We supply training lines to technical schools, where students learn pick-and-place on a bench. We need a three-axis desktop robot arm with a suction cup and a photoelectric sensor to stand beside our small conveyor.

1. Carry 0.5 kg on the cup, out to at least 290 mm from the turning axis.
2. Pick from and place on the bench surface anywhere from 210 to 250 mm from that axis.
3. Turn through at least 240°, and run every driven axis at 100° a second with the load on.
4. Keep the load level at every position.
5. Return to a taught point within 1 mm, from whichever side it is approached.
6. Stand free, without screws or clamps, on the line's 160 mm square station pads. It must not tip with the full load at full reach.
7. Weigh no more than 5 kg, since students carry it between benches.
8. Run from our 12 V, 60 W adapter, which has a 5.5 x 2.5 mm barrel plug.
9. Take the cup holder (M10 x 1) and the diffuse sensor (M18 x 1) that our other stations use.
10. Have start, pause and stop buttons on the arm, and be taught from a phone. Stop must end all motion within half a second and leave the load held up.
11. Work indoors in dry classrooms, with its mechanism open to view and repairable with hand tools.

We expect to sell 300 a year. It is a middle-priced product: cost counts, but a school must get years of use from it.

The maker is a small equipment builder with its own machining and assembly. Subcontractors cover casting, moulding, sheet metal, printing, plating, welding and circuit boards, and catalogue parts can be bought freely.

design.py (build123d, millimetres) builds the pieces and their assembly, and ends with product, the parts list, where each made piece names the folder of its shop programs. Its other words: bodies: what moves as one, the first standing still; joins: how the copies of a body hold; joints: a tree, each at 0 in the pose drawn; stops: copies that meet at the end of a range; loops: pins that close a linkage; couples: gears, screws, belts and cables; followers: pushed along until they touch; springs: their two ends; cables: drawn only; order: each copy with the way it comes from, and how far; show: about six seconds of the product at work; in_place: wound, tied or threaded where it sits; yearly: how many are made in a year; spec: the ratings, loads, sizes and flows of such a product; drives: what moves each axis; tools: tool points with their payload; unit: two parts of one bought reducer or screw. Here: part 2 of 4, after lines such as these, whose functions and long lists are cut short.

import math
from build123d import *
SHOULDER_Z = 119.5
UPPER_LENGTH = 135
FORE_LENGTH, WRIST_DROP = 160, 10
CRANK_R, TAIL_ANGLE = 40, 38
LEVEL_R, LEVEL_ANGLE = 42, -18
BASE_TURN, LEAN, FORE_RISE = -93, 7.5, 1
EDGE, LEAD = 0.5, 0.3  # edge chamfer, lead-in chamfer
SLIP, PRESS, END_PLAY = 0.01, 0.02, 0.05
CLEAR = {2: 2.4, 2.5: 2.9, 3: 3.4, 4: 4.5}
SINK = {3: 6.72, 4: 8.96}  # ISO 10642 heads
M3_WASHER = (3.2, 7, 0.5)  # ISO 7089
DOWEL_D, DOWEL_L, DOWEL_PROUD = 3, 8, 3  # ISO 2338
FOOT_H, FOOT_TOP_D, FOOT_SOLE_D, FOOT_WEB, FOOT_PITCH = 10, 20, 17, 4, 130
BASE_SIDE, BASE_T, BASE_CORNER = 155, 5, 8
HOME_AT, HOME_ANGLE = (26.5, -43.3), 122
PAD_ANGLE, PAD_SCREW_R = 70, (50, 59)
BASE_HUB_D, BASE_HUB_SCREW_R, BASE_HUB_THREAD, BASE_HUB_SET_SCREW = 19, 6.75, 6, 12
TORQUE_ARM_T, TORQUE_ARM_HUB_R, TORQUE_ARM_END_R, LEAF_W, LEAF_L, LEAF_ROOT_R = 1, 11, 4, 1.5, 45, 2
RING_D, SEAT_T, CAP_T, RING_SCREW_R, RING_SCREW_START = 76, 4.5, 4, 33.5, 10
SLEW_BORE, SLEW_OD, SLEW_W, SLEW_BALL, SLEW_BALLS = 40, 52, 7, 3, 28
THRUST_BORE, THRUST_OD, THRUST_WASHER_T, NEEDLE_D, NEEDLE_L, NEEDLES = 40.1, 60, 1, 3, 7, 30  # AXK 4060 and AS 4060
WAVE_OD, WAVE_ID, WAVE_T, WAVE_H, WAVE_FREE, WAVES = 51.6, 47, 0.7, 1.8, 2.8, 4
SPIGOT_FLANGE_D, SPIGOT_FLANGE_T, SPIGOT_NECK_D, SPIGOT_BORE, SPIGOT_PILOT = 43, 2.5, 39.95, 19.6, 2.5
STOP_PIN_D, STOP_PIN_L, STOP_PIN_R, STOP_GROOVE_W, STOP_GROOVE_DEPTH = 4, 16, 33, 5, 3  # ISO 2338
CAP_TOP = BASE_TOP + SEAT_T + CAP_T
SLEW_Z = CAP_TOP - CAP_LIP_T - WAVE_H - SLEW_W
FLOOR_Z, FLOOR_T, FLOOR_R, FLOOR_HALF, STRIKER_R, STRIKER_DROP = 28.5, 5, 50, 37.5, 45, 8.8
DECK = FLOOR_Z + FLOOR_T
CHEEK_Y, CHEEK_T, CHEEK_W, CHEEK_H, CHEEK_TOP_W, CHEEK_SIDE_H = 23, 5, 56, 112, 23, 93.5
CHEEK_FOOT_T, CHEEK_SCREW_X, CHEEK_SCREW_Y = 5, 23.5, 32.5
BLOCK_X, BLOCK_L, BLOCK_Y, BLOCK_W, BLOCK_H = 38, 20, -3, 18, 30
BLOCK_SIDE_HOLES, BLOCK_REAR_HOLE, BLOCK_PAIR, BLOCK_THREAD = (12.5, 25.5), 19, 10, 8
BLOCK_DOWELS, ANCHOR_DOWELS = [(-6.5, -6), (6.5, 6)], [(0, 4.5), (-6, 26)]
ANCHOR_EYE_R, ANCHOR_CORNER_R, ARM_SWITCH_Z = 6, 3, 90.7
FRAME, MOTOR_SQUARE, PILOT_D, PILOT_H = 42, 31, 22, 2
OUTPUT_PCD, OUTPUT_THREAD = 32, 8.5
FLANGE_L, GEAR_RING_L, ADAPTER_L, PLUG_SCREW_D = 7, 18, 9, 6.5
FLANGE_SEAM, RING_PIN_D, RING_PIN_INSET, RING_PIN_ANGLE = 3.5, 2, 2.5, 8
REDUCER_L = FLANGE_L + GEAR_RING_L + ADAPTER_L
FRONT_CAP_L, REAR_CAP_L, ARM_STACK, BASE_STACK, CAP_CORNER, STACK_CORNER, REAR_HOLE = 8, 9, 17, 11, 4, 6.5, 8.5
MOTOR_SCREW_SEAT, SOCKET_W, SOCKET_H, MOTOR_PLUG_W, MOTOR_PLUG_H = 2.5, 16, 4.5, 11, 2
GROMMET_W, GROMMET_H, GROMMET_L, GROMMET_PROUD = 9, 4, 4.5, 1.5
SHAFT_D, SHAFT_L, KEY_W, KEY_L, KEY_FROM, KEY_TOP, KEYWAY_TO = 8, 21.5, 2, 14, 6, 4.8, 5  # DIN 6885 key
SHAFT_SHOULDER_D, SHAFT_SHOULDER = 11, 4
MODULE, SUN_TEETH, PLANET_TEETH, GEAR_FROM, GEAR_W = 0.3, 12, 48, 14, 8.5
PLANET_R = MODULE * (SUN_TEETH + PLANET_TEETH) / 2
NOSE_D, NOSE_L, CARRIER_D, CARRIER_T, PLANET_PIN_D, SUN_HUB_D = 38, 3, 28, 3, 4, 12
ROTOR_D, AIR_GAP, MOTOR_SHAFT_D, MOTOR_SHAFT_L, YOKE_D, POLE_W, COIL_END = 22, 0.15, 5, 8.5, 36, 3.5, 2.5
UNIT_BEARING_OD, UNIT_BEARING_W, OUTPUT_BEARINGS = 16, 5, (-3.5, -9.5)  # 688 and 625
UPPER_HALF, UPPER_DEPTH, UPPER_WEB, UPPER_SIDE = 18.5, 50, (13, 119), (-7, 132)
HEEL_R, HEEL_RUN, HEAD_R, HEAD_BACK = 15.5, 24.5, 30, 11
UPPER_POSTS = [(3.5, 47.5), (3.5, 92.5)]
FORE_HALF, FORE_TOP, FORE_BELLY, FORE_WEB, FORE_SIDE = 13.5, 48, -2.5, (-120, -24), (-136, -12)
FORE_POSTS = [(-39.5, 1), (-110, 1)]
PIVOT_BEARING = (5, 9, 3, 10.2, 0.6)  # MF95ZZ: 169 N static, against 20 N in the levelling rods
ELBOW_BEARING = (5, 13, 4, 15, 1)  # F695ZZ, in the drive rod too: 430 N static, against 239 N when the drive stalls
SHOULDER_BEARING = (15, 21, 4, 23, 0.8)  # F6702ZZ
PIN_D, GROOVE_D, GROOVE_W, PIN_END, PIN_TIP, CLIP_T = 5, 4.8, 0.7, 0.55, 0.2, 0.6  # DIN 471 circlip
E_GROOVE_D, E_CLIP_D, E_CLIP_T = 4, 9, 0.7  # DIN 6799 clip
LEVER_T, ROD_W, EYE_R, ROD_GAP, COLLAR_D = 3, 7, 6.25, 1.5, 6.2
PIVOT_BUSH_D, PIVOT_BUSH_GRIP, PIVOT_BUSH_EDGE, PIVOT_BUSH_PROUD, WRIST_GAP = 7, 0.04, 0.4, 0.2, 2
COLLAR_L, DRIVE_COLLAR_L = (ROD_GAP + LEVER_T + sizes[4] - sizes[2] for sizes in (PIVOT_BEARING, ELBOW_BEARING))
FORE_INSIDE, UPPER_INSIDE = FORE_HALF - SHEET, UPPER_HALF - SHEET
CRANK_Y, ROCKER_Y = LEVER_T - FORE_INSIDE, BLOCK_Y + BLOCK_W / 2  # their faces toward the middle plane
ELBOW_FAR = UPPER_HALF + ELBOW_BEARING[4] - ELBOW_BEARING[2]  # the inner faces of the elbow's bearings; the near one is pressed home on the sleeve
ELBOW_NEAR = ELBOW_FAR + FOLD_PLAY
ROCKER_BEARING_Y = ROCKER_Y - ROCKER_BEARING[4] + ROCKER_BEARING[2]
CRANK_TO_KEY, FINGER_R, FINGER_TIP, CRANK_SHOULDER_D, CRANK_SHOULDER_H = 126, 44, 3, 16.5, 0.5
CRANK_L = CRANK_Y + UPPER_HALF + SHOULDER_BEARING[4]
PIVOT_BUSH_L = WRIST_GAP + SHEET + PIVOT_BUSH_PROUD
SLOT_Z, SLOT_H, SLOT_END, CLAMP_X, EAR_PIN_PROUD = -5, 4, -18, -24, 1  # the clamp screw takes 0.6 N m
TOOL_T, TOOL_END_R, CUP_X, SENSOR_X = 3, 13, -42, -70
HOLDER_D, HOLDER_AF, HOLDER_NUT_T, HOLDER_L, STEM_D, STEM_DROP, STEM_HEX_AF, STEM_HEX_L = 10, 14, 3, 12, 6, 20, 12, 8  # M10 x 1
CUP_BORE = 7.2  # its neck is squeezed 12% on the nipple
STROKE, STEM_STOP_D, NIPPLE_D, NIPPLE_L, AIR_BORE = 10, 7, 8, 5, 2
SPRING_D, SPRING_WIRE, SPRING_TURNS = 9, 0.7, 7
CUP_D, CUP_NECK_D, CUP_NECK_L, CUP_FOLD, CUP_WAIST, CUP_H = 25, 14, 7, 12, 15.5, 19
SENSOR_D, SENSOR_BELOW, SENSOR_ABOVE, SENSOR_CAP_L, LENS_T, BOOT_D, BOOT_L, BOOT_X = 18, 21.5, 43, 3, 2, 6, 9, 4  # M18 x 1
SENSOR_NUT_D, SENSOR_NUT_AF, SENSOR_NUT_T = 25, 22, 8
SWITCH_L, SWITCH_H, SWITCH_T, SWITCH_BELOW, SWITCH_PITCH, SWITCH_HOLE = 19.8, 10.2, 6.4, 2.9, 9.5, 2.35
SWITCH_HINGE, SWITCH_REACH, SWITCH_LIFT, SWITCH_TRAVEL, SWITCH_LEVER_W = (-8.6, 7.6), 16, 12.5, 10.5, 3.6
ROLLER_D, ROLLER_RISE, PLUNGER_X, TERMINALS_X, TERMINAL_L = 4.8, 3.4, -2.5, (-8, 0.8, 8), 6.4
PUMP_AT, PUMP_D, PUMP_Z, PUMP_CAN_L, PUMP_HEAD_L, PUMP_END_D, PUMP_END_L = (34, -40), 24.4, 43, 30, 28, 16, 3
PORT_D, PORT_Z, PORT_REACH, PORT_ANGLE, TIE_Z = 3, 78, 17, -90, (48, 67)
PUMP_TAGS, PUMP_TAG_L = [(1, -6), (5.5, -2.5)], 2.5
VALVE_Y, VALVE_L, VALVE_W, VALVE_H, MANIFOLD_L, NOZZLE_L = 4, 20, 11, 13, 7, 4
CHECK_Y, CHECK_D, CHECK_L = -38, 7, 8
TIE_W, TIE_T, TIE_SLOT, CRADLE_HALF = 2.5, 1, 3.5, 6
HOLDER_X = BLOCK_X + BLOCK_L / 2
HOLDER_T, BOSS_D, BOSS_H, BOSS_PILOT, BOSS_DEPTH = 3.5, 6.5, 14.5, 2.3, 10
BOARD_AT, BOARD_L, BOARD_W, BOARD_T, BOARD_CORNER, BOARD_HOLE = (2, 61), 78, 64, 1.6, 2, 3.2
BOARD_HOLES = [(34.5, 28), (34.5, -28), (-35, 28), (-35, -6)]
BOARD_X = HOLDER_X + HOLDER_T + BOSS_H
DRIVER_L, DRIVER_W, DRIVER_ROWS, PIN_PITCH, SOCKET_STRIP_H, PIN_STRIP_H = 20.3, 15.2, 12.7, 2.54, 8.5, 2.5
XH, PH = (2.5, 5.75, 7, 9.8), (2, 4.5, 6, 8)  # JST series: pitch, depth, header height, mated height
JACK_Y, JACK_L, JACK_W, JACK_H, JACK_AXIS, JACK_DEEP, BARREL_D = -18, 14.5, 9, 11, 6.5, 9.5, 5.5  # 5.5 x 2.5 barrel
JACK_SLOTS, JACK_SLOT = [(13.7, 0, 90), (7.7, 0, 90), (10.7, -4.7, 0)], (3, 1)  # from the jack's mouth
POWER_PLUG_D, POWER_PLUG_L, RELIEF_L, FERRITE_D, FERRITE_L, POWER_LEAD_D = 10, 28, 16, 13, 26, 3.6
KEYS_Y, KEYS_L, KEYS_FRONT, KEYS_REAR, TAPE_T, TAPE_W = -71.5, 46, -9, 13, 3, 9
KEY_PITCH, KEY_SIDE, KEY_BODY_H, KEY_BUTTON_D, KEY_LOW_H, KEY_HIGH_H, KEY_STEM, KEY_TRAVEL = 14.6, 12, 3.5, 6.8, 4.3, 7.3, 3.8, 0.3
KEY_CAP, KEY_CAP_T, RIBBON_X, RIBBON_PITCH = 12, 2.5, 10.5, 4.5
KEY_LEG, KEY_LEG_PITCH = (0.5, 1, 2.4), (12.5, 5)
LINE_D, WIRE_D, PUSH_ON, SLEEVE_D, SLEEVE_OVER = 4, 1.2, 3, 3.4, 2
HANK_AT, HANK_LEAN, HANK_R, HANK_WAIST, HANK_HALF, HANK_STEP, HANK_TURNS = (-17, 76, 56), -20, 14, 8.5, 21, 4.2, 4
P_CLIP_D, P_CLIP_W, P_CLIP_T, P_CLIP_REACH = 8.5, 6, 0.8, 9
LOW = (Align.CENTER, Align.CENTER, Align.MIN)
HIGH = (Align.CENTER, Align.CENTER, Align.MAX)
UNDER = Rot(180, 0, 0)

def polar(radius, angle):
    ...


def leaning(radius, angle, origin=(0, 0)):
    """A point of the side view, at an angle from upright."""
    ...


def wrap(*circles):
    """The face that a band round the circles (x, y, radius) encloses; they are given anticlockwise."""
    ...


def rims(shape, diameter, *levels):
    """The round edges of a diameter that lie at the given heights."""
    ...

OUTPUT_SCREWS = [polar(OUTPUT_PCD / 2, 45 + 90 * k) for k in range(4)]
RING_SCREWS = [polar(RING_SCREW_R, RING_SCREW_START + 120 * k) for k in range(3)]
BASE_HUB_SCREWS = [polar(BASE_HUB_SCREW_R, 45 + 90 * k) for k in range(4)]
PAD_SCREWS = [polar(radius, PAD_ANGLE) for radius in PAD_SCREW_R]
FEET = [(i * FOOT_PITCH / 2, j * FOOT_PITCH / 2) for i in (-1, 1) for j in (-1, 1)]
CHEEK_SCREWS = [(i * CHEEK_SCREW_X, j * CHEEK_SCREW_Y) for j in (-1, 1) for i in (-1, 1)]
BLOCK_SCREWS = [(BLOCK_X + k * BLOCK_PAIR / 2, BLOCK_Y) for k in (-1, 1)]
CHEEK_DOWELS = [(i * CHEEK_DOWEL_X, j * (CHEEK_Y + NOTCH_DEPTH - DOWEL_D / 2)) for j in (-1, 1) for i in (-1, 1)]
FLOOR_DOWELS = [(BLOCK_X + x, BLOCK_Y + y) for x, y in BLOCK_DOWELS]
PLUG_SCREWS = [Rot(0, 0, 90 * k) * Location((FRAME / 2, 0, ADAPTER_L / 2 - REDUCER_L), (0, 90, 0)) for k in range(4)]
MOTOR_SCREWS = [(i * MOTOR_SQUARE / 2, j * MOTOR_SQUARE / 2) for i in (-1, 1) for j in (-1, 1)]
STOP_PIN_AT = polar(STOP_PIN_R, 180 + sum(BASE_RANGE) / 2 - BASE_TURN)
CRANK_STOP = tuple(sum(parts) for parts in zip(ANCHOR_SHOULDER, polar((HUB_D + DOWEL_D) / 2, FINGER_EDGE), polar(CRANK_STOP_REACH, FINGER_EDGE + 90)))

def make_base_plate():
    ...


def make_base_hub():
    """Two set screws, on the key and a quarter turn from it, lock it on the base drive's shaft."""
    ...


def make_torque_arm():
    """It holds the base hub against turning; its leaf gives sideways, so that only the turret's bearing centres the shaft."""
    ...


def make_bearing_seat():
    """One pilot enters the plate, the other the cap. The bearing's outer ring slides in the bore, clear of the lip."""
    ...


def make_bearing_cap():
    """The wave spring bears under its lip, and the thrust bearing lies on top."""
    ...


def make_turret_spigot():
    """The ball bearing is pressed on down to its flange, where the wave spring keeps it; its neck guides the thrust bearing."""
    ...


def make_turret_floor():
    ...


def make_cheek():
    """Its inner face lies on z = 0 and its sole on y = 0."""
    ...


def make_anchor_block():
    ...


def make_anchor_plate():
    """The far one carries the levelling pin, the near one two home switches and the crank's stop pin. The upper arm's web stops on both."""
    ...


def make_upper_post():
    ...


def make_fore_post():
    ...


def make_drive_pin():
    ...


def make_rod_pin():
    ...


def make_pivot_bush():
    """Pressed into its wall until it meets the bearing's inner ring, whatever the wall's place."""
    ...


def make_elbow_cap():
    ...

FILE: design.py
def make_control_board():
    with BuildPart() as board:
        with BuildSketch():
            RectangleRounded(BOARD_L, BOARD_W, BOARD_CORNER)
            with Locations(*BOARD_HOLES):
                Circle(BOARD_HOLE / 2, mode=Mode.SUBTRACT)
            with Locations(*[Location((x - BOARD_L / 2, JACK_Y + y), turn) for x, y, turn in JACK_SLOTS]):
                SlotOverall(*JACK_SLOT, mode=Mode.SUBTRACT)
        extrude(amount=BOARD_T)
    return board.part


def make_button_board():
    with BuildPart() as board:
        with BuildSketch():
            with Locations(((KEYS_FRONT + KEYS_REAR) / 2, 0)):
                RectangleRounded(KEYS_REAR - KEYS_FRONT, KEYS_L, BOARD_CORNER)
        extrude(amount=BOARD_T)
    return board.part


# ---------------------------------------------------------------- bought: geared stepper
# The reducer's pieces stand about its output face (z = 0, shaft toward +z), the motor's about the motor's face.


def motor_frame(corner):
    with BuildSketch() as frame:
        Rectangle(FRAME, FRAME)
        chamfer(frame.vertices(), corner)
    return frame.sketch


def make_reducer_flange():
    with BuildPart() as flange:
        Cylinder(FRAME / 2, FLANGE_L, align=HIGH)
        Cylinder(NOSE_D / 2, FLANGE_L + NOSE_L, align=HIGH)
        Cylinder(PILOT_D / 2, PILOT_H, align=LOW)
        chamfer(rims(flange, FRAME, 0, -FLANGE_L) + rims(flange, PILOT_D, PILOT_H), LEAD)
        with Locations((0, 0, -FLANGE_SEAM)):
            Torus(FRAME / 2, LEAD, mode=Mode.SUBTRACT)  # the seam of its front plate
        Hole(UNIT_BEARING_OD / 2 - 1)
        with Locations(*[(0, 0, z) for z in OUTPUT_BEARINGS]):
            Cylinder(UNIT_BEARING_OD / 2, UNIT_BEARING_W, align=LOW, mode=Mode.SUBTRACT)
        with Locations(*OUTPUT_SCREWS):
            Hole(4 / 2, OUTPUT_THREAD)
    return flange.part


def make_ring_gear():
    with BuildPart() as ring:
        with Locations((0, 0, -FLANGE_L)):
            Cylinder(FRAME / 2, GEAR_RING_L, align=HIGH)
            Hole(NOSE_D / 2, NOSE_L)
        Hole(PLANET_R + MODULE * PLANET_TEETH / 2 + 0.05)  # teeth at their pitch circle
        chamfer(rims(ring, FRAME, -FLANGE_L), LEAD)
        with Locations(*[Rot(0, 0, RING_PIN_ANGLE + turn) * Location((FRAME / 2, 0, -FLANGE_L - along), (0, 90, 0))
                         for turn in (0, 180) for along in (RING_PIN_INSET, GEAR_RING_L - RING_PIN_INSET)]):
            Hole(RING_PIN_D / 2, 1.2)  # over the pins that lock it to flange and adapter
    return ring.part


def make_motor_adapter():
    with BuildPart() as adapter:
        extrude(Plane.XY.offset(-REDUCER_L) * motor_frame(CAP_CORNER), ADAPTER_L)
        chamfer(adapter.edges().filter_by(Plane.XY), LEAD)
        Hole(PILOT_D / 2)
        with Locations(*[(*at, -REDUCER_L) for at in MOTOR_SCREWS]):
            Hole(3 / 2, ADAPTER_L - 2)
        with Locations(*PLUG_SCREWS):
            CounterBoreHole(2, PLUG_SCREW_D / 2, 1.5, FRAME / 2)  # access to the input clamp
    return adapter.part


def make_plug_screw():
    with BuildPart() as plug:
        Cylinder(PLUG_SCREW_D / 2, 1.5, align=HIGH)
        Cylinder(2, 5, align=HIGH)
        chamfer(rims(plug, PLUG_SCREW_D, 0), LEAD)
        cross_recess(PLUG_SCREW_D, 0, 1.4)
    return plug.part


def make_planet_carrier():
    back = 0.5 - GEAR_FROM
    with BuildPart() as carrier:
        with Locations((0, 0, back)):
            Cylinder(SHAFT_D / 2, SHAFT_L - back, align=LOW)
            Cylinder(CARRIER_D / 2, CARRIER_T, align=LOW)
            with PolarLocations(PLANET_R, 3):
                Cylinder(PLANET_PIN_D / 2, GEAR_W + 0.5, align=HIGH)
        with Locations((0, 0, SHAFT_SHOULDER)):
            Cylinder(SHAFT_SHOULDER_D / 2, SHAFT_SHOULDER - OUTPUT_BEARINGS[0] - UNIT_BEARING_W, align=HIGH)
        chamfer(rims(carrier, SHAFT_D, SHAFT_L), EDGE)
        add(make_shaft_key(), mode=Mode.SUBTRACT)
    return carrier.part


def make_shaft_key():
    with BuildPart() as key:
        with BuildSketch(Plane.YZ.offset(KEY_TOP - KEY_W)):
            with Locations((0, KEY_FROM + KEY_L / 2)):
                SlotOverall(KEY_L, KEY_W, rotation=90)
        extrude(amount=KEY_W)
    return key.part


def make_planet_gear():
    with BuildPart() as planet:
        with Locations((0, 0, -GEAR_FROM)):
            Cylinder(MODULE * PLANET_TEETH / 2 - 0.05, GEAR_W, align=HIGH)  # teeth at their pitch circle
            Hole(PLANET_PIN_D / 2)
    return planet.part


def make_sun_gear():
    back = PILOT_H + 0.5 - REDUCER_L
    with BuildPart() as sun:
        with Locations((0, 0, back)):
            Cylinder(MODULE * SUN_TEETH / 2, -GEAR_FROM - back, align=LOW)  # teeth at their pitch circle
            Cylinder(SUN_HUB_D / 2, -GEAR_FROM - GEAR_W - 0.5 - back, align=LOW)  # the input clamp
            Hole(MOTOR_SHAFT_D / 2, MOTOR_SHAFT_L - PILOT_H)
    return sun.part


def make_motor_front_cap():
    with BuildPart() as cap:
        extrude(motor_frame(CAP_CORNER), -FRONT_CAP_L)
        chamfer(cap.edges().filter_by(Plane.XY), LEAD)
        Cylinder(PILOT_D / 2, PILOT_H, align=LOW)
        Hole(REAR_HOLE / 2)
        with Locations((0, 0, -FRONT_CAP_L)):
            Hole(YOKE_D / 2, COIL_END + 0.5)
            Hole(UNIT_BEARING_OD / 2, COIL_END + 0.5 + UNIT_BEARING_W)
        with Locations(*MOTOR_SCREWS):
            Hole(CLEAR[3] / 2)
    return cap.part


def rear_cap(socket):
    """Its back lies on z = 0. The leads leave toward -y, by a socket or through a grommet."""
    with BuildPart() as cap:
        extrude(motor_frame(CAP_CORNER), REAR_CAP_L)
        chamfer(cap.edges().filter_by(Plane.XY), LEAD)
        if socket:
            with Locations((0, -FRAME / 2, REAR_CAP_L / 2)):
                Box(SOCKET_W, SOCKET_H, REAR_CAP_L - 2 * LEAD, align=(Align.CENTER, Align.MAX, Align.CENTER))
        add(make_motor_lead_plug() if socket else make_motor_grommet(), mode=Mode.SUBTRACT)
        Hole(REAR_HOLE / 2)
        with Locations((0, 0, REAR_CAP_L)):
            Hole(YOKE_D / 2, COIL_END + 0.5)
            Hole(UNIT_BEARING_OD / 2, COIL_END + 0.5 + UNIT_BEARING_W)
        with Locations(*[Pos(*at) * UNDER for at in MOTOR_SCREWS]):
            CounterBoreHole(CLEAR[3] / 2, 3, MOTOR_SCREW_SEAT)
    return cap.part


def make_motor_lead_plug():
    with BuildPart() as plug:
        with Locations((0, -FRAME / 2, REAR_CAP_L / 2)):
            Box(MOTOR_PLUG_W, SOCKET_H + MOTOR_PLUG_H, PH[1], align=(Align.CENTER, Align.MAX, Align.CENTER))
            with Locations((0, 0, PH[1] / 2)):
                Box(4, SOCKET_H + MOTOR_PLUG_H, 1.2, align=(Align.CENTER, Align.MAX, Align.CENTER))  # its key
    return plug.part


def make_motor_grommet():
    with BuildPart() as grommet:
        with Locations((0, -FRAME / 2 - GROMMET_PROUD, REAR_CAP_L)):
            Box(GROMMET_W, GROMMET_L, GROMMET_H, align=(Align.CENTER, Align.MIN, Align.MAX))
    return grommet.part


def stator(stack):
    with BuildPart() as core:
        with BuildSketch(Plane.XY.offset(-FRONT_CAP_L)):
            add(motor_frame(STACK_CORNER))
            Circle(YOKE_D / 2, mode=Mode.SUBTRACT)
            with PolarLocations(ROTOR_D / 2 - 1, 8):  # eight poles with their shoes
                Rectangle((YOKE_D - ROTOR_D) / 2 + 1.5, POLE_W, align=(Align.MIN, Align.CENTER))
                Rectangle(2.4, 2 * POLE_W, align=(Align.MIN, Align.CENTER))
            Circle(ROTOR_D / 2 + AIR_GAP, mode=Mode.SUBTRACT)
            with Locations(*MOTOR_SCREWS):
                Circle(CLEAR[3] / 2, mode=Mode.SUBTRACT)
        extrude(amount=-stack)
    return core.part


def winding(stack):
    with BuildPart() as coils:
        with Locations((0, 0, -FRONT_CAP_L - stack / 2)):
            with PolarLocations(ROTOR_D / 2 + 3.7, 8):
                Box(4.4, POLE_W + 2 * COIL_END, stack + 2 * COIL_END)
                Box(4.4, POLE_W, stack, mode=Mode.SUBTRACT)
        with BuildSketch(Plane.XY.offset(-FRONT_CAP_L - stack - COIL_END)):  # the leads from coil to coil
            Circle(YOKE_D / 2 - 2)
            Circle(YOKE_D / 2 - 3.5, mode=Mode.SUBTRACT)
        extrude(amount=1)
    return coils.part


def rotor(stack):
    with BuildPart() as core:
        with Locations((0, 0, MOTOR_SHAFT_L)):
            Cylinder(MOTOR_SHAFT_D / 2, MOTOR_SHAFT_L + FRONT_CAP_L + stack + REAR_CAP_L - 1, align=HIGH)
        with Locations((0, 0, -FRONT_CAP_L - stack / 2)):
            Cylinder(ROTOR_D / 2 - 1, stack)  # the magnet
            with Locations((0, 0, stack / 4 + 0.5), (0, 0, -stack / 4 - 0.5)):
                Cylinder(ROTOR_D / 2, stack / 2 - 1)  # the two pole cups
    return core.part


# ---------------------------------------------------------------- bought: bearings and fasteners


def outer_ring(bore, outside, width, flange_d=0, flange_w=0):
    """With its shields. It stands on z = 0; a flange is at the top."""
    section = (outside - bore) / 2
    with BuildPart() as ring:
        Cylinder(outside / 2, width, align=LOW)
        if flange_d:
            with Locations((0, 0, width)):
                Cylinder(flange_d / 2, flange_w, align=HIGH)
        Hole(bore / 2 + 0.42 * section + 0.05)
        with Locations((0, 0, width / 2)):
            Cylinder(bore / 2 + 0.75 * section + 0.03, width / 2 + 0.04, mode=Mode.SUBTRACT)  # the raceway
        with Locations((0, 0, 0), (0, 0, width)):
            Hole(bore / 2 + 0.75 * section, 0.15)
        chamfer(rims(ring, outside, 0), 0.1)
    return ring.part


def inner_ring(bore, outside, width, *_):
    section = (outside - bore) / 2
    with BuildPart() as ring:
        Cylinder(bore / 2 + 0.42 * section, width, align=LOW)
        with Locations((0, 0, width / 2)):
            Cylinder(bore / 2 + 0.75 * section, width / 2)  # the row of balls
        Hole(bore / 2)
        chamfer(rims(ring, bore, 0, width), 0.1)
    return ring.part


SLEW_PITCH = (SLEW_BORE + SLEW_OD) / 2


def slew_ring(bore, outside):
    with BuildPart() as ring:
        with BuildSketch(Plane.XZ) as section:
            with Locations(((bore + outside) / 4, SLEW_W / 2)):
                Rectangle((outside - bore) / 2, SLEW_W)
            chamfer(section.vertices(), LEAD)
            with Locations((SLEW_PITCH / 2, SLEW_W / 2)):
                Circle(SLEW_BALL * 0.52, mode=Mode.SUBTRACT)
        revolve(axis=Axis.Z)
    return ring.part


def make_slew_balls():
    with BuildPart() as balls:
        with BuildSketch(Plane.XZ):  # the cage
            with Locations((SLEW_PITCH / 2, SLEW_W / 2 + SLEW_BALL * 0.2)):
                Rectangle(SLEW_BALL * 0.35, SLEW_BALL * 0.8)
        revolve(axis=Axis.Z)
        with Locations((0, 0, SLEW_W / 2)):
            with PolarLocations(SLEW_PITCH / 2, SLEW_BALLS):
                Sphere(SLEW_BALL / 2)
    return balls.part


def make_thrust_cage():
    with BuildPart() as cage:
        with Locations((0, 0, NEEDLE_D / 2)):
            Cylinder(THRUST_OD / 2 - 0.2, NEEDLE_D - 1)
            Hole(THRUST_BORE / 2)
            with PolarLocations((SLEW_BORE + THRUST_OD) / 4, NEEDLES):
                Cylinder(NEEDLE_D / 2, NEEDLE_L, rotation=(0, 90, 0))
    return cage.part


def make_wave_spring():
    """At its fitted height, WAVE_H; it is WAVE_FREE high when free."""
    rise, turns = (WAVE_H - WAVE_T) / 2, range(0, 360, 5)
    edges = [Edge.make_spline([(*polar(diameter / 2, angle), rise + polar(rise, WAVES * angle)[0]) for angle in turns], periodic=True) for diameter in (WAVE_ID, WAVE_OD)]
    with BuildPart() as spring:
        extrude(Face.make_surface_from_curves(*edges), WAVE_T, dir=(0, 0, 1))
    return spring.part


def hexagon(across):
    with BuildSketch() as flats:
        RegularPolygon(across / 2, 6, major_radius=False)
    return flats.sketch


def hex_socket(across, top, depth):
    extrude(Plane.XY.offset(top) * hexagon(across), -depth, mode=Mode.SUBTRACT)


def cross_recess(head, top, depth):
    with BuildSketch(Plane.XY.offset(top)) as cross:
        for turn in (0, 90):
            Rectangle(0.55 * head, 0.12 * head, rotation=turn)
    extrude(cross.sketch, -depth, mode=Mode.SUBTRACT)


def shank(size, length):
    bar = Cylinder(size / 2, length, align=HIGH, mode=Mode.PRIVATE)
    add(bar.chamfer(0.1 * size, None, rims(bar, size, -length)))


def cap_screw(size, length):
    head, key = {3: (5.5, 2.5), 4: (7, 3)}[size]
    with BuildPart() as screw:
        Cylinder(head / 2, size, align=LOW)
        chamfer(rims(screw, head, size), 0.1 * size)
        shank(size, length)
        hex_socket(key, size, 0.55 * size)
    return screw.part


def button_screw(size, length):
    head, high, key = {2.5: (4.7, 1.4, 1.5), 3: (5.7, 1.65, 2)}[size]
    with BuildPart() as screw:
        with BuildSketch(Plane.XZ):
            with BuildLine():
                Polyline((0.6 * key, high), (0, high), (0, 0), (head / 2, 0), (head / 2, 0.25))
                RadiusArc((head / 2, 0.25), (0.6 * key, high), -0.55 * head)
            make_face()
        revolve(axis=Axis.Z)
        shank(size, length)
        hex_socket(key, high, 0.7 * high)
    return screw.part


def sunk_screw(size, length):
    with BuildPart() as screw:
        Cone(size / 2, SINK[size] / 2, (SINK[size] - size) / 2, align=HIGH)
        shank(size, length)
        hex_socket({3: 2, 4: 2.5}[size], 0, 0.45 * size)
    return screw.part


def pan_screw(size, length):
    head, high = {2: (4, 1.6), 2.9: (5.5, 2.4), 3: (5.6, 2.4)}[size]
    with BuildPart() as screw:
        Cylinder(head / 2, high, align=LOW)
        fillet(rims(screw, head, high), high / 2)
        shank(size, length)
        cross_recess(head, high, 0.6 * high)
    return screw.part


def set_screw(size, length):
    with BuildPart() as screw:
        shank(size, length)
        hex_socket(size / 2, 0, 2)
    return screw.part


def dowel(size, length):
    with BuildPart() as pin:
        Cylinder(size / 2, length, align=LOW)
        chamfer(pin.edges().filter_by(GeomType.CIRCLE), 0.1 * size)
    return pin.part


def nut(size, across, thick):
    with BuildPart() as body:
        Cylinder(0.58 * across, thick, align=LOW)
        chamfer(body.edges().filter_by(GeomType.CIRCLE), 0.05 * across, 0.08 * across)
        extrude(hexagon(across), thick, mode=Mode.INTERSECT)
        Hole(size / 2)
    return body.part


def washer(bore, outside, thick):
    with BuildPart() as ring:
        Cylinder(outside / 2, thick, align=LOW)
        Hole(bore / 2)
    return ring.part


def make_circlip():
    """DIN 471 5 x 0.6, sprung into its groove, with its gap at -y."""
    inner, lug, band, wide, gap = GROOVE_D / 2, 2.5, 1.1, 1.7, 0.8
    across = (gap + wide) / 2
    with BuildPart() as ring:
        with BuildSketch():
            with Locations((0, 0.2 * band)):
                Circle(inner + 0.8 * band)
            with Locations((-across, -0.6 * inner), (across, -0.6 * inner)):
                Rectangle(wide, inner + lug, align=(Align.CENTER, Align.MAX))
            Circle(inner + lug, mode=Mode.INTERSECT)
            Circle(inner, mode=Mode.SUBTRACT)
            Rectangle(gap, inner + 2 * lug, align=(Align.CENTER, Align.MAX), mode=Mode.SUBTRACT)
            with Locations((-across, -3.7), (across, -3.7)):
                Circle(0.5, mode=Mode.SUBTRACT)
        extrude(amount=CLIP_T)
    return ring.part


def make_e_clip():
    with BuildPart() as clip:
        with BuildSketch():
            Circle(E_CLIP_D / 2)
            Circle(E_GROOVE_D / 2, mode=Mode.SUBTRACT)
            Rectangle(0.84 * E_GROOVE_D, E_CLIP_D, align=(Align.CENTER, Align.MAX), mode=Mode.SUBTRACT)
        extrude(amount=E_CLIP_T)
    return clip.part


def make_rubber_foot():
    with BuildPart() as foot:
        Cone(FOOT_SOLE_D / 2, FOOT_TOP_D / 2, FOOT_H, align=HIGH)
        fillet(rims(foot, FOOT_SOLE_D, -FOOT_H), 1.5)
        with Locations(Location((0, 0, -FOOT_H), (180, 0, 0))):
            CounterBoreHole(CLEAR[3] / 2, 4, FOOT_H - FOOT_WEB)
    return foot.part


# ---------------------------------------------------------------- bought: cup and sensor
# These stand about the underside of the tool plate.
STEM_HEX_Z = -HOLDER_NUT_T - STEM_DROP
BARB_TOP = HOLDER_L + 5


def make_holder_guide():
    with BuildPart() as guide:
        with Locations((0, 0, -HOLDER_NUT_T)):
            add(nut(STEM_D, HOLDER_AF, HOLDER_NUT_T))
        Cylinder(HOLDER_D / 2, HOLDER_L, align=LOW)
        chamfer(rims(guide, HOLDER_D, HOLDER_L), EDGE)
        Hole(STEM_D / 2 + 0.03)
    return guide.part


def make_holder_stem():
    with BuildPart() as stem:
        with Locations((0, 0, STEM_HEX_Z)):
            Cylinder(STEM_D / 2, HOLDER_L - STEM_HEX_Z, align=LOW)
            Cylinder(STEM_STOP_D / 2, STEM_DROP - STROKE, align=LOW)
        with Locations((0, 0, HOLDER_L)):
            Cylinder(STEM_STOP_D / 2 + 0.5, 2, align=LOW)
            Cylinder(LINE_D / 2 - 0.3, BARB_TOP - HOLDER_L, align=LOW)
        with Locations((0, 0, STEM_HEX_Z - STEM_HEX_L)):
            add(nut(AIR_BORE, STEM_HEX_AF, STEM_HEX_L))
            Cylinder(NIPPLE_D / 2, NIPPLE_L, align=HIGH)
        with Locations((0, 0, STEM_HEX_Z - STEM_HEX_L - NIPPLE_L)):
            Cone(NIPPLE_D / 2, NIPPLE_D / 2 + 1, 2, align=HIGH)  # the barb inside the cup
        Hole(AIR_BORE / 2)
    return stem.part


def make_holder_spring():
    free = STEM_DROP - SPRING_WIRE
    with BuildPart() as spring:
        with BuildLine() as path:
            Helix(free / SPRING_TURNS, free, (SPRING_D - SPRING_WIRE) / 2, center=(0, 0, SPRING_WIRE / 2))
        with BuildSketch(Plane(path.line @ 0, z_dir=path.line % 0)):
            Circle(SPRING_WIRE / 2)
        sweep(path=path.line, is_frenet=True)
    return spring.part


def make_suction_cup():
    """Its neck's top lies on z = 0."""
    neck, rim, wall = CUP_NECK_D / 2, CUP_D / 2, 0.8
    with BuildPart() as cup:
        with BuildSketch(Plane.XZ):
            Polygon((CUP_BORE / 2, 0), (neck, 0), (neck, -CUP_NECK_L), (rim, wall / 2 - CUP_FOLD), (rim, -wall / 2 - CUP_FOLD), (neck + 0.5, -CUP_WAIST),
                    (rim, wall / 2 - CUP_H), (rim, -CUP_H), (rim - wall, -CUP_H), (neck - wall, -CUP_WAIST), (rim - 2 * wall, -CUP_FOLD),
                    (NIPPLE_D / 2 + 1.5, -CUP_NECK_L), (NIPPLE_D / 2 + 1.5, -NIPPLE_L), (CUP_BORE / 2, -NIPPLE_L), align=None)
        revolve(axis=Axis.Z)
    return cup.part


def make_sensor_barrel():
    with BuildPart() as barrel:
        with Locations((0, 0, -SENSOR_BELOW)):
            Cylinder(SENSOR_D / 2, SENSOR_BELOW + SENSOR_ABOVE, align=LOW)
        chamfer(barrel.edges().filter_by(GeomType.CIRCLE), EDGE)
    return barrel.part


def make_sensor_lens():
    with BuildPart() as lens:
        with Locations((0, 0, -SENSOR_BELOW)):
            Cylinder(SENSOR_D / 2 - EDGE, LENS_T, align=HIGH)
        chamfer(lens.edges().group_by(Axis.Z)[0], EDGE)
    return lens.part


def make_sensor_cap():
    with BuildPart() as cap:
        with Locations((0, 0, SENSOR_ABOVE)):
            Cylinder(SENSOR_D / 2 - EDGE, SENSOR_CAP_L, align=LOW)
        with Locations((BOOT_X, 0, SENSOR_ABOVE + SENSOR_CAP_L)):
            Cone(BOOT_D / 2 + 0.5, BOOT_D / 2 - 0.3, BOOT_L, align=LOW)
        with Locations((-BOOT_X, 0, SENSOR_ABOVE + SENSOR_CAP_L)):
            Cylinder(1.7, 2, align=LOW)  # the range trimmer
    return cap.part


def make_sensor_nut():
    with BuildPart() as body:
        add(nut(SENSOR_D, SENSOR_NUT_AF, SENSOR_NUT_T))
        Cylinder(SENSOR_NUT_D / 2, 3, align=LOW)
        Hole(SENSOR_D / 2)
    return body.part


# ---------------------------------------------------------------- bought: switches, pump and valve


def make_switch_case():
    """It lies on z = 0 about its screw holes, with the lever at +y."""
    top = SWITCH_H - SWITCH_BELOW
    with BuildPart() as case:
        with Locations((0, top - SWITCH_H / 2)):
            Box(SWITCH_L, SWITCH_H, SWITCH_T, align=LOW)
        chamfer(case.edges().filter_by(Axis.Z), 0.4)
        with GridLocations(SWITCH_PITCH, 0, 2, 1):
            Hole(SWITCH_HOLE / 2)
        with Locations((PLUNGER_X, top - 1.4, SWITCH_T / 2)):
            Box(2.9, 2.8, 2.1, mode=Mode.SUBTRACT)  # the plunger's guide
        with Locations((*SWITCH_HINGE, SWITCH_T / 2)):
            Cylinder(0.65, SWITCH_LEVER_W + 0.2, mode=Mode.SUBTRACT)
    return case.part


def switch_lever(roller):
    under = SWITCH_HINGE[1] + (PLUNGER_X - SWITCH_HINGE[0]) * math.tan(math.radians(SWITCH_LIFT))
    foot = SWITCH_H - SWITCH_BELOW - 1
    with BuildPart() as lever:
        with Locations(Location((*SWITCH_HINGE, SWITCH_T / 2), (0, 0, SWITCH_LIFT))):
            Cylinder(0.6, SWITCH_LEVER_W)
            with Locations((SWITCH_REACH / 2, 0)):
                Box(SWITCH_REACH, 0.3, SWITCH_LEVER_W)
            if roller:
                with Locations(*[(SWITCH_REACH, ROLLER_RISE / 2 + 0.3, k * (SWITCH_LEVER_W - 0.3) / 2) for k in (-1, 1)]):
                    Box(2, ROLLER_RISE + 0.9, 0.3)
                with Locations((SWITCH_REACH, ROLLER_RISE)):
                    Cylinder(ROLLER_D / 2, SWITCH_LEVER_W - 0.6)
        with Locations(Location((PLUNGER_X, (under - 0.1 + foot) / 2, SWITCH_T / 2), (90, 0, 0))):
            Cylinder(1, under - 0.1 - foot)  # the plunger, which follows the lever
    return lever.part


def make_switch_terminals():
    with BuildPart() as tabs:
        with Locations(*[(x, -SWITCH_BELOW - TERMINAL_L / 2, SWITCH_T / 2) for x in TERMINALS_X]):
            Box(0.5, TERMINAL_L, 3.2)
    return tabs.part


def make_key_body():
    with BuildPart() as body:
        Box(KEY_SIDE, KEY_SIDE, KEY_BODY_H, align=LOW)
        with Locations((0, 0, KEY_BODY_H)):
            with GridLocations(9, 9, 2, 2):
                Cylinder(0.85, 0.4, align=LOW)
            Hole(KEY_BUTTON_D / 2 + 0.1, 0.8 + KEY_TRAVEL)
    return body.part


def make_key_legs():
    with BuildPart() as legs:
        with GridLocations(*KEY_LEG_PITCH, 2, 2):
            Box(*KEY_LEG, align=LOW)
    return legs.part


def key_button(high):
    with BuildPart() as button:
        with Locations((0, 0, KEY_LOW_H)):
            Cylinder(KEY_BUTTON_D / 2, KEY_LOW_H - KEY_BODY_H + 0.8, align=HIGH)
            if high:
                Box(KEY_STEM, KEY_STEM, KEY_HIGH_H - KEY_LOW_H, align=LOW)
    return button.part


def make_key_cap():
    with BuildPart() as cap:
        with BuildSketch(Plane.XY.offset(KEY_HIGH_H)):
            RectangleRounded(KEY_CAP, KEY_CAP, 1)
        extrude(amount=KEY_CAP_T)
        fillet(cap.edges().group_by(Axis.Z)[-1], EDGE)
        with Locations((0, 0, KEY_HIGH_H)):
            Cylinder(KEY_BUTTON_D / 2, 2, align=HIGH)
            Box(KEY_STEM - 2 * PRESS, KEY_STEM - 2 * PRESS, 2, align=HIGH, mode=Mode.SUBTRACT)
    return cap.part


def make_foam_tape():
    with BuildPart() as tape:
        Box(TAPE_W, KEYS_L - 6, TAPE_T, align=LOW)
    return tape.part


def make_pump_motor():
    with BuildPart() as can:
        Cylinder(PUMP_D / 2, PUMP_CAN_L, align=LOW)
        fillet(rims(can, PUMP_D, 0, PUMP_CAN_L), EDGE)
    return can.part


def make_pump_end():
    with BuildPart() as end:
        Cylinder(PUMP_END_D / 2, PUMP_END_L, align=HIGH)
        with Locations(*[(*at, -PUMP_END_L) for at in PUMP_TAGS]):
            Box(2, 0.5, PUMP_TAG_L, align=HIGH)
    return end.part


def make_pump_head():
    top = PUMP_CAN_L + PUMP_HEAD_L
    with BuildPart() as head:
        with Locations((0, 0, PUMP_CAN_L)):
            Cylinder(PUMP_D / 2, PUMP_HEAD_L, align=LOW)
        fillet(rims(head, PUMP_D, top), 2)
        with BuildSketch(Plane.XY.offset(top - 7)):  # the seam of the valve cover
            Circle(PUMP_D / 2)
            Circle(PUMP_D / 2 - 0.4, mode=Mode.SUBTRACT)
        extrude(amount=0.6, mode=Mode.SUBTRACT)
        with Locations((0, 0, top)):
            Cylinder(PORT_D / 2 + 0.5, 6, align=LOW)  # exhaust
            Hole(AIR_BORE / 2, PUMP_HEAD_L - 4)
        with Locations(Rot(0, 0, PORT_ANGLE) * Location((0, 0, PORT_Z - PUMP_Z), (0, 90, 0))):
            Cylinder(PORT_D / 2 + 0.2, PORT_REACH, align=LOW)  # suction
            Cylinder(AIR_BORE / 2, PORT_REACH, align=LOW, mode=Mode.SUBTRACT)
    return head.part


def make_vent_valve():
    """Its axis runs along y: pump at -y, vent at +y, cup on top."""
    end = VALVE_L / 2 + MANIFOLD_L
    with BuildPart() as valve:
        Box(VALVE_W, VALVE_L, VALVE_H)
        with Locations((0, (VALVE_L + MANIFOLD_L) / 2)):
            Box(VALVE_W - 2, MANIFOLD_L, VALVE_H - 3)
            Cylinder(PORT_D / 2 + 0.2, VALVE_H / 2 + NOZZLE_L, align=LOW)
            Cylinder(AIR_BORE / 2, VALVE_H, align=LOW, mode=Mode.SUBTRACT)
        with Locations(Location((0, end + NOZZLE_L), (90, 0, 0))):
            Cylinder(PORT_D / 2 + 0.2, end + VALVE_L / 2 + 2 * NOZZLE_L, align=LOW)
            Hole(AIR_BORE / 2)
        with Locations((0, (VALVE_L + MANIFOLD_L) / 2)):
            Cylinder(AIR_BORE / 2, VALVE_H, align=LOW, mode=Mode.SUBTRACT)
    return valve.part


def make_check_valve():
    """It hangs in the hose and lets air pass only toward the pump, at -z."""
    with BuildPart() as check:
        Cylinder(CHECK_D / 2, CHECK_L)
        Cylinder(PORT_D / 2 + 0.2, CHECK_L + 2 * NOZZLE_L)
        Hole(AIR_BORE / 2)
    return check.part


def cable_tie(inside, head):
    """A strap drawn tight round the circles (x, y, radius), with its head at a place."""
    with BuildPart() as tie:
        extrude(wrap(*[(x, y, r + TIE_T) for x, y, r in inside]), TIE_W / 2, both=True)
        with Locations(head):
            Box(3.6, 5, 4.7, align=(Align.MIN, Align.CENTER, Align.CENTER))
        extrude(wrap(*inside), TIE_W, both=True, mode=Mode.SUBTRACT)
    return tie.part


def make_pump_tie():
    back = HOLDER_X + HOLDER_T - PUMP_AT[0]
    return cable_tie([(0, 0, PUMP_D / 2), (back, -CRADLE_HALF, 0), (back, CRADLE_HALF, 0)], Rot(0, 0, -70) * Pos(PUMP_D / 2, 0))


def make_valve_tie():
    corners = [(x, k * VALVE_H / 2, 0) for x, k in ((-HOLDER_T, -1), (VALVE_W, -1), (VALVE_W, 1), (-HOLDER_T, 1))]
    return cable_tie(corners, Location((VALVE_W / 2, -VALVE_H / 2), (0, 0, -90)))


def make_p_clip():
    """Its screw hole is the origin, and its loop lies along y at +x."""
    loop = (P_CLIP_REACH, P_CLIP_D / 2 + P_CLIP_T)
    with BuildPart() as clip:
        with BuildSketch(Plane.XZ):
            with Locations((-P_CLIP_W / 2, 0)):
                Rectangle(P_CLIP_REACH + P_CLIP_W / 2, 2 * P_CLIP_T, align=(Align.MIN, Align.MIN))
            with Locations(loop):
                Circle(loop[1])
                Circle(P_CLIP_D / 2, mode=Mode.SUBTRACT)
        extrude(amount=P_CLIP_W / 2, both=True)
        fillet(clip.edges().filter_by(Axis.Z).group_by(Axis.X)[0], 2)
        Hole(CLEAR[2.5] / 2)
    return clip.part


# ---------------------------------------------------------------- bought: plug-in parts of the control board
# These stand on the board's face, z = 0.


def make_driver_socket():
    with BuildPart() as strip:
        Box(8 * PIN_PITCH, PIN_PITCH, SOCKET_STRIP_H, align=LOW)
        with Locations((0, 0, SOCKET_STRIP_H)):
            with GridLocations(PIN_PITCH, 0, 8, 1):
                Box(0.6, 0.6, 6.5, align=HIGH, mode=Mode.SUBTRACT)
    return strip.part


DRIVER_Z = SOCKET_STRIP_H + PIN_STRIP_H


def make_driver_board():
    with BuildPart() as module:
        with Locations((0, 0, DRIVER_Z)):
            Box(DRIVER_L, DRIVER_W, BOARD_T, align=LOW)
            with GridLocations(PIN_PITCH, DRIVER_ROWS, 8, 2):
                Box(0.64, 0.64, 2 * BOARD_T, align=LOW, mode=Mode.SUBTRACT)
    return module.part


def make_driver_pins():
    with BuildPart() as pins:
        with Locations((0, 0, DRIVER_Z)):
            with GridLocations(0, DRIVER_ROWS, 1, 2):
                Box(DRIVER_L, PIN_PITCH - 0.1, PIN_STRIP_H, align=HIGH)
        with Locations((0, 0, DRIVER_Z + BOARD_T + 1)):
            with GridLocations(PIN_PITCH, DRIVER_ROWS, 8, 2):
                Box(0.64, 0.64, BOARD_T + PIN_STRIP_H + 7, align=HIGH)
    return pins.part


def make_driver_chip():
    with BuildPart() as chip:
        with Locations((0, 0, DRIVER_Z + BOARD_T)):
            Box(5, 5, 1, align=LOW)
            with Locations((7, -2)):
                Cylinder(1.6, 1.6, align=LOW)  # the current trimmer
            with Locations((-6, 2), (-6, -2)):
                Box(3.2, 1.6, 0.7, align=LOW)  # the sense resistors
    return chip.part


def jst_header(series, poles):
    pitch, depth, high, _ = series
    with BuildPart() as header:
        Box((poles + 1) * pitch - 0.1, depth, high, align=LOW)
        add(jst_plug(series, poles, -2 * PRESS), mode=Mode.SUBTRACT)
    return header.part


def jst_plug(series, poles, over=0):
    pitch, depth, high, mated = series
    with BuildPart() as plug:
        with Locations((0, 0, mated)):
            Box((poles + 1) * pitch - 1.5 + over, depth - 1.4 + over, mated - 2, align=HIGH)
            with Locations((0, depth / 2 - 0.5)):
                Box(pitch, 1, mated - 3, align=HIGH)  # its key
    return plug.part


def make_power_jack():
    """Its mouth lies on x = 0 and faces -x."""
    with BuildPart() as jack:
        Box(3.5, JACK_W, JACK_H, align=(Align.MIN, Align.CENTER, Align.MIN))
        Box(JACK_L, JACK_W, JACK_AXIS, align=(Align.MIN, Align.CENTER, Align.MIN))
        with Locations(Location((0, 0, JACK_AXIS), (0, 90, 0))):
            Cylinder(JACK_W / 2 - 0.4, JACK_L, align=LOW)
            Cylinder(BARREL_D / 2 - PRESS, JACK_DEEP, align=LOW, mode=Mode.SUBTRACT)
            with Locations((0, 0, 1)):
                Cylinder(1.25, JACK_DEEP, align=LOW)
    return jack.part

def make_power_plug():
    with BuildPart() as plug:
        Cylinder(POWER_PLUG_D / 2, POWER_PLUG_L, align=LOW)
        fillet(rims(plug, POWER_PLUG_D, 0, POWER_PLUG_L), 1.2)
        with Locations((0, 0, POWER_PLUG_L)):
            Cone(POWER_PLUG_D / 2 - 2, POWER_LEAD_D / 2 + 0.4, RELIEF_L, align=LOW)
        for k in range(1, 5):  # the ribs of the strain relief
            with Locations((0, 0, POWER_PLUG_L + 3 * k)):
                Cylinder(POWER_PLUG_D / 2 - 1 - 0.25 * k, 1.8)
        Cylinder(BARREL_D / 2, JACK_DEEP, align=HIGH)
        with Locations((0, 0, -0.5)):
            Cylinder(1.25, JACK_DEEP, align=HIGH, mode=Mode.SUBTRACT)
    return plug.part


def make_ferrite():
    with BuildPart() as bead:
        Cylinder(FERRITE_D / 2, FERRITE_L)
        fillet(bead.edges().filter_by(GeomType.CIRCLE), 2.5)
        with Locations(*[(0, 0, 4 * k) for k in range(-2, 3)]):
            Cylinder(FERRITE_D / 2 + 0.4, 2)
        Hole(POWER_LEAD_D / 2)
    return bead.part


# ---------------------------------------------------------------- places


def near(point, y, angle=0):
    """A place at a point of the side view, with its z toward the viewer and its x at an angle above +x."""
    return Location((point[0], y, point[1]), (90, 0, 0)) * Rot(0, 0, angle)


def far(point, y, angle=0):
    """The same, with its z away from the viewer."""
    return Location((point[0], y, point[1]), (-90, 0, 0)) * Rot(0, 0, -angle)


def both(point, half, angle=0):
    return [near(point, -half, angle), far(point, half, angle)]


def side_view(frame, point):
    at = (frame * Pos(point[0], 0, point[1])).position
    return at.X, at.Z


BASE = Location((0, 0, FOOT_H), (0, 0, BASE_TURN))
SHOULDER = (0, SHOULDER_Z)
ELBOW = leaning(UPPER_LENGTH, LEAN, SHOULDER)
UPPER = Location((0, 0, SHOULDER_Z), (0, LEAN, 0))
FORE = Location((ELBOW[0], 0, ELBOW[1]), (0, FORE_RISE, 0))
WRIST = side_view(FORE, (-FORE_LENGTH, -WRIST_DROP))
CRANK_ANGLE = TAIL_ANGLE + FORE_RISE
CRANK_PIN, TAIL_PIN = leaning(CRANK_R, CRANK_ANGLE, SHOULDER), leaning(CRANK_R, CRANK_ANGLE, ELBOW)
ANCHOR_PIN, ROCKER_REAR = leaning(LEVEL_R, 90, SHOULDER), leaning(LEVEL_R, 90, ELBOW)
EAR_PIN, ROCKER_TOP = leaning(LEVEL_R, LEVEL_ANGLE, WRIST), leaning(LEVEL_R, LEVEL_ANGLE, ELBOW)
WRIST_ROD_ANGLE = math.degrees(math.atan2(WRIST_DROP, FORE_LENGTH)) - FORE_RISE
CRANK_KEY = 90 - CRANK_ANGLE + CRANK_TO_KEY

# The three drives, in the order base, upper arm, forearm
DRIVE_Y = CHEEK_Y + CHEEK_T
REDUCERS = [Pos(0, 0, DECK) * UNDER, near(SHOULDER, DRIVE_Y), far(SHOULDER, -DRIVE_Y, 180)]
BASE_HUB = BASE * Rot(0, 0, PAD_ANGLE)
OUTPUTS = [BASE_HUB * Pos(0, 0, DECK - FOOT_H) * UNDER, near(SHOULDER, DRIVE_Y, 180 - LEAN), far(SHOULDER, -DRIVE_Y, CRANK_KEY)]
MOTORS = [place * Location((0, 0, -REDUCER_L), (0, 0, turn)) for place, turn in zip(REDUCERS, (90, 0, 0))]
MOTOR_BACKS = [place * Pos(0, 0, -FRONT_CAP_L - stack - REAR_CAP_L) for place, stack in zip(MOTORS, (BASE_STACK, ARM_STACK, ARM_STACK))]
REDUCER_BEARINGS = [place * Pos(0, 0, z) for place in REDUCERS for z in OUTPUT_BEARINGS]
MOTOR_BEARINGS = [place for face, back in zip(MOTORS, MOTOR_BACKS)
                  for place in (face * Pos(0, 0, COIL_END + 0.5 - FRONT_CAP_L), back * Pos(0, 0, REAR_CAP_L - COIL_END - 0.5 - UNIT_BEARING_W))]

# The drive rod's pins stand in crank and tail lever, the levelling rods' in anchor plate, rocker's rear and rocker's top
DRIVE_PINS = [far(CRANK_PIN, CRANK_Y, 180), far(TAIL_PIN, CRANK_Y, 90)]
ROD_PINS = [far(ANCHOR_PIN, ROCKER_Y + LEVER_T, 90), far(ROCKER_REAR, ROCKER_Y + LEVER_T, 90), near(ROCKER_TOP, ROCKER_Y, -90)]
DRIVE_PIVOTS = [pin * Pos(0, 0, DRIVE_COLLAR_L) for pin in DRIVE_PINS]
PIVOTS = [*[pin * Pos(0, 0, COLLAR_L) for pin in ROD_PINS], near(EAR_PIN, ROCKER_Y - COLLAR_L), *both(WRIST, FORE_INSIDE - WRIST_GAP - PIVOT_BEARING[2])]
ELBOW_PIVOTS = [near(ELBOW, -ELBOW_NEAR), far(ELBOW, ELBOW_FAR)]
ROCKER_PIVOT = near(ELBOW, ROCKER_BEARING_Y)
SHOULDER_PIVOT = near(SHOULDER, SHOULDER_BEARING[2] - CRANK_L + CRANK_Y)
PIVOT_BUSHES = [*both(WRIST, FORE_INSIDE - WRIST_GAP, -30), far(EAR_PIN, ROCKER_Y - COLLAR_L)]
CIRCLIPS = [*[pin * Pos(0, 0, -LEVER_T - END_PLAY - CLIP_T) for pin in DRIVE_PINS + ROD_PINS],
            *[place * Pos(0, 0, width + END_PLAY) for places, width in ((DRIVE_PIVOTS, ELBOW_BEARING[2]), (PIVOTS[:3], PIVOT_BEARING[2]), (ELBOW_PIVOTS, ELBOW_BEARING[2]),
                                                                         (PIVOT_BUSHES[:2], PIVOT_BUSH_L)) for place in places]]

UPPER_POST_AT = [side_view(UPPER, at) for at in UPPER_POSTS]
FORE_POST_AT = [side_view(FORE, at) for at in FORE_POSTS]
P_CLIPS = [far(FORE_POST_AT[0], FORE_HALF, 90 - FORE_RISE), *[far(at, UPPER_HALF, -LEAN) for at in reversed(UPPER_POST_AT)]]
CAP_AT = side_view(UPPER, (HEAD_BACK, UPPER_LENGTH))
TOOL_Z = WRIST[1] + SLOT_Z
CUP = Pos(WRIST[0] + CUP_X, 0, TOOL_Z)
SENSOR = Pos(WRIST[0] + SENSOR_X, 0, TOOL_Z)

NEAR_PLATE_Y = BLOCK_Y - BLOCK_W / 2
SWITCHES = [BASE * Location((*HOME_AT, BASE_T), (0, 0, HOME_ANGLE)), near((BLOCK_X, ARM_SWITCH_Z), NEAR_PLATE_Y - LEVER_T), near((BLOCK_X, ARM_SWITCH_Z), NEAR_PLATE_Y + SWITCH_T)]
ANCHOR_FACES = [near((BLOCK_X, DECK), y) for y in (NEAR_PLATE_Y, ROCKER_Y + LEVER_T)]
SWITCH_SCREWS = [(BLOCK_X + k * SWITCH_PITCH / 2, ARM_SWITCH_Z) for k in (-1, 1)]

REAR = Location(Plane.YZ)
CARRIER = Pos(HOLDER_X, 0, 0) * REAR
BOARD = Pos(BOARD_X, *BOARD_AT) * REAR
FACE = BOARD * Pos(0, 0, BOARD_T)
PUMP = Pos(*PUMP_AT, PUMP_Z)
VALVE = Pos(HOLDER_X + HOLDER_T + VALVE_W / 2, VALVE_Y, PORT_Z)
CHECK_VALVE = far((HOLDER_X + HOLDER_T + VALVE_W / 2, PORT_Z), CHECK_Y)
POWER_PLUG = FACE * Location((-BOARD_L / 2, JACK_Y, JACK_AXIS), (0, -90, 0))
FERRITE = Location((62, -146, FERRITE_D / 2 + 3.4), (0, 0, -22)) * Rot(105, 0, 0)
KEYS = Pos(0, KEYS_Y, SHOULDER_Z + FRAME / 2 + TAPE_T)
BUTTONS = [KEYS * Pos(0, k * KEY_PITCH, BOARD_T) for k in (1, 0, -1)]
HANK = Location(HANK_AT, (0, HANK_LEAN, 0))


def port(place):
    return FACE * Location(place[:2], (0, 0, place[2]))


if __name__ == "__main__":
    foot, cheek, anchor_plate, rod_pin = make_rubber_foot(), make_cheek(), make_anchor_plate(), make_rod_pin()
    upper_post, fore_post, pivot_bush, elbow_cap, circlip = make_upper_post(), make_fore_post(), make_pivot_bush(), make_elbow_cap(), make_circlip()
    drive_pin, thrust_washer, dowel_3x8, key_legs = make_drive_pin(), washer(THRUST_BORE, THRUST_OD, THRUST_WASHER_T), dowel(DOWEL_D, DOWEL_L), make_key_legs()
    flange, ring_gear, adapter, plug_screw = make_reducer_flange(), make_ring_gear(), make_motor_adapter(), make_plug_screw()
    carrier, shaft_key, planet, sun = make_planet_carrier(), make_shaft_key(), make_planet_gear(), make_sun_gear()
    front_cap, socket_cap, lead_plug = make_motor_front_cap(), rear_cap(True), make_motor_lead_plug()
    arm_stator, arm_winding, arm_rotor = stator(ARM_STACK), winding(ARM_STACK), rotor(ARM_STACK)
    output_outer, output_inner = (ring(SHAFT_D, UNIT_BEARING_OD, UNIT_BEARING_W) for ring in (outer_ring, inner_ring))
    motor_outer, motor_inner = (ring(MOTOR_SHAFT_D, UNIT_BEARING_OD, UNIT_BEARING_W) for ring in (outer_ring, inner_ring))
    pivot_outer, pivot_inner, elbow_outer, elbow_inner = (ring(*sizes) for sizes in (PIVOT_BEARING, ELBOW_BEARING) for ring in (outer_ring, inner_ring))
    switch_case, switch_terminals, plain_lever = make_switch_case(), make_switch_terminals(), switch_lever(False)
    key_body, high_button, sensor_nut, pump_tie, p_clip = make_key_body(), key_button(True), make_sensor_nut(), make_pump_tie(), make_p_clip()
    driver_socket, driver_board, driver_pins, driver_chip = make_driver_socket(), make_driver_board(), make_driver_pins(), make_driver_chip()
    cap_3x8, cap_3x12, cap_4x10, set_3x6, nut_2 = cap_screw(3, 8), cap_screw(3, 12), cap_screw(4, 10), set_screw(3, 6), nut(2, 4, 1.6)
    button_3x6, button_3x20, button_25x6, button_25x8 = (button_screw(*s) for s in ((3, 6), (3, 20), (2.5, 6), (2.5, 8)))
    button_25x5, set_4x4, washer_3 = button_screw(2.5, 5), set_screw(4, 4), washer(*M3_WASHER)
    sunk_3x12, sunk_4x10, sunk_4x30 = sunk_screw(3, 12), sunk_screw(4, 10), sunk_screw(4, 30)
    pan_2x10, pan_2x20, pan_3x30, pan_3x35, tapping = (pan_screw(*s) for s in ((2, 10), (2, 20), (3, 30), (3, 35), (2.9, 9.5)))

    assembly = Compound(children=[
        BASE * make_base_plate(),  # Base plate-1
        *[BASE * Pos(*at) * foot for at in FEET],  # Rubber foot
        *[BASE * Pos(*at, -FOOT_WEB) * UNDER * cap_3x8 for at in FEET],  # Foot screw
        BASE_HUB * make_base_hub(),  # Base hub-1
        *[BASE_HUB * Rot(0, 0, turn) * Location((tip + 4, 0, BASE_HUB_SET_SCREW), (0, 90, 0)) * set_4x4 for turn, tip in ((0, KEY_TOP), (90, SHAFT_D / 2))],  # Base set screw
        BASE_HUB * Pos(0, 0, -TORQUE_ARM_T) * make_torque_arm(),  # Torque arm-1
        *[BASE_HUB * Pos(*at, -TORQUE_ARM_T) * UNDER * button_3x6 for at in BASE_HUB_SCREWS],  # Base hub screw
        *[BASE * Pos(*at, -TORQUE_ARM_T) * UNDER * button_25x5 for at in PAD_SCREWS],  # Torque arm screw
        BASE * Pos(0, 0, BASE_T) * make_bearing_seat(),  # Bearing seat-1
        BASE * Pos(0, 0, BASE_T + SEAT_T) * make_bearing_cap(),  # Bearing cap-1
        *[BASE * Pos(*at, BASE_T + SEAT_T + CAP_T) * cap_3x12 for at in RING_SCREWS],  # Ring screw
        BASE * Pos(*STOP_PIN_AT, BASE_T) * dowel(STOP_PIN_D, STOP_PIN_L),  # Base stop pin-1
        Pos(0, 0, SLEW_Z) * slew_ring(SLEW_PITCH + 0.6 * SLEW_BALL, SLEW_OD),  # Turret bearing outer ring-1
        Pos(0, 0, SLEW_Z) * slew_ring(SLEW_BORE, SLEW_PITCH - 0.6 * SLEW_BALL),  # Turret bearing inner ring-1
        Pos(0, 0, SLEW_Z) * make_slew_balls(),  # Turret bearing balls-1
        Pos(0, 0, SLEW_Z - SPIGOT_FLANGE_T) * make_turret_spigot(),  # Turret spigot-1
        Pos(0, 0, SLEW_Z + SLEW_W) * make_wave_spring(),  # Wave spring-1
        *[Pos(0, 0, z) * thrust_washer for z in (CAP_TOP, FLOOR_Z - THRUST_WASHER_T)],  # Thrust washer
        Pos(0, 0, CAP_TOP + THRUST_WASHER_T) * make_thrust_cage(),  # Thrust cage-1
        *[Pos(*at, SLEW_Z - SPIGOT_FLANGE_T) * UNDER * sunk_4x30 for at in OUTPUT_SCREWS],  # Spigot screw
        Pos(0, 0, FLOOR_Z) * make_turret_floor(),  # Turret floor-1
        Pos(-STRIKER_R, 0, FLOOR_Z - STRIKER_DROP) * UNDER * cap_screw(3, 16),  # Striker screw-1
        Pos(-STRIKER_R, 0, FLOOR_Z) * UNDER * nut(3, 5.5, 1.5),  # Striker nut-1
        *[Rot(0, 0, turn) * near((0, DECK), -CHEEK_Y) * cheek for turn in (0, 180)],  # Cheek
        *[Pos(*at, DECK + CHEEK_FOOT_T) * cap_4x10 for at in CHEEK_SCREWS],  # Cheek screw
        *[Pos(*at, FLOOR_Z) * dowel_3x8 for at in CHEEK_DOWELS + FLOOR_DOWELS],  # Floor dowel
        *[place * Pos(*at, CHEEK_T) * sunk_4x10 for place in REDUCERS[1:] for at in OUTPUT_SCREWS],  # Reducer screw
        Pos(BLOCK_X, BLOCK_Y, DECK) * make_anchor_block(),  # Anchor block-1
        *[Pos(*at, FLOOR_Z) * UNDER * sunk_3x12 for at in BLOCK_SCREWS],  # Block screw
        *[place * anchor_plate for place in ANCHOR_FACES],  # Anchor plate
        *[place * Pos(*at, z) * dowel_3x8 for place, z in zip(ANCHOR_FACES, (LEVER_T - DOWEL_L, 0)) for at in ANCHOR_DOWELS],  # Anchor dowel
        ANCHOR_FACES[0] * Pos(*CRANK_STOP, LEVER_T - DOWEL_L) * dowel_3x8,  # Crank stop pin-1
        *[face((BLOCK_X, DECK + z), y) * cap_3x8 for face, y in ((near, NEAR_PLATE_Y - LEVER_T), (far, ROCKER_Y + LEVER_T)) for z in BLOCK_SIDE_HOLES],  # Anchor screw

        REDUCERS[0] * flange,  # Base reducer flange-1
        REDUCERS[0] * ring_gear,  # Base ring gear-1
        REDUCERS[0] * adapter,  # Base motor adapter-1
        *[REDUCERS[0] * at * plug_screw for at in PLUG_SCREWS],  # Base plug screw
        OUTPUTS[0] * carrier,  # Base planet carrier-1
        OUTPUTS[0] * shaft_key,  # Base shaft key-1
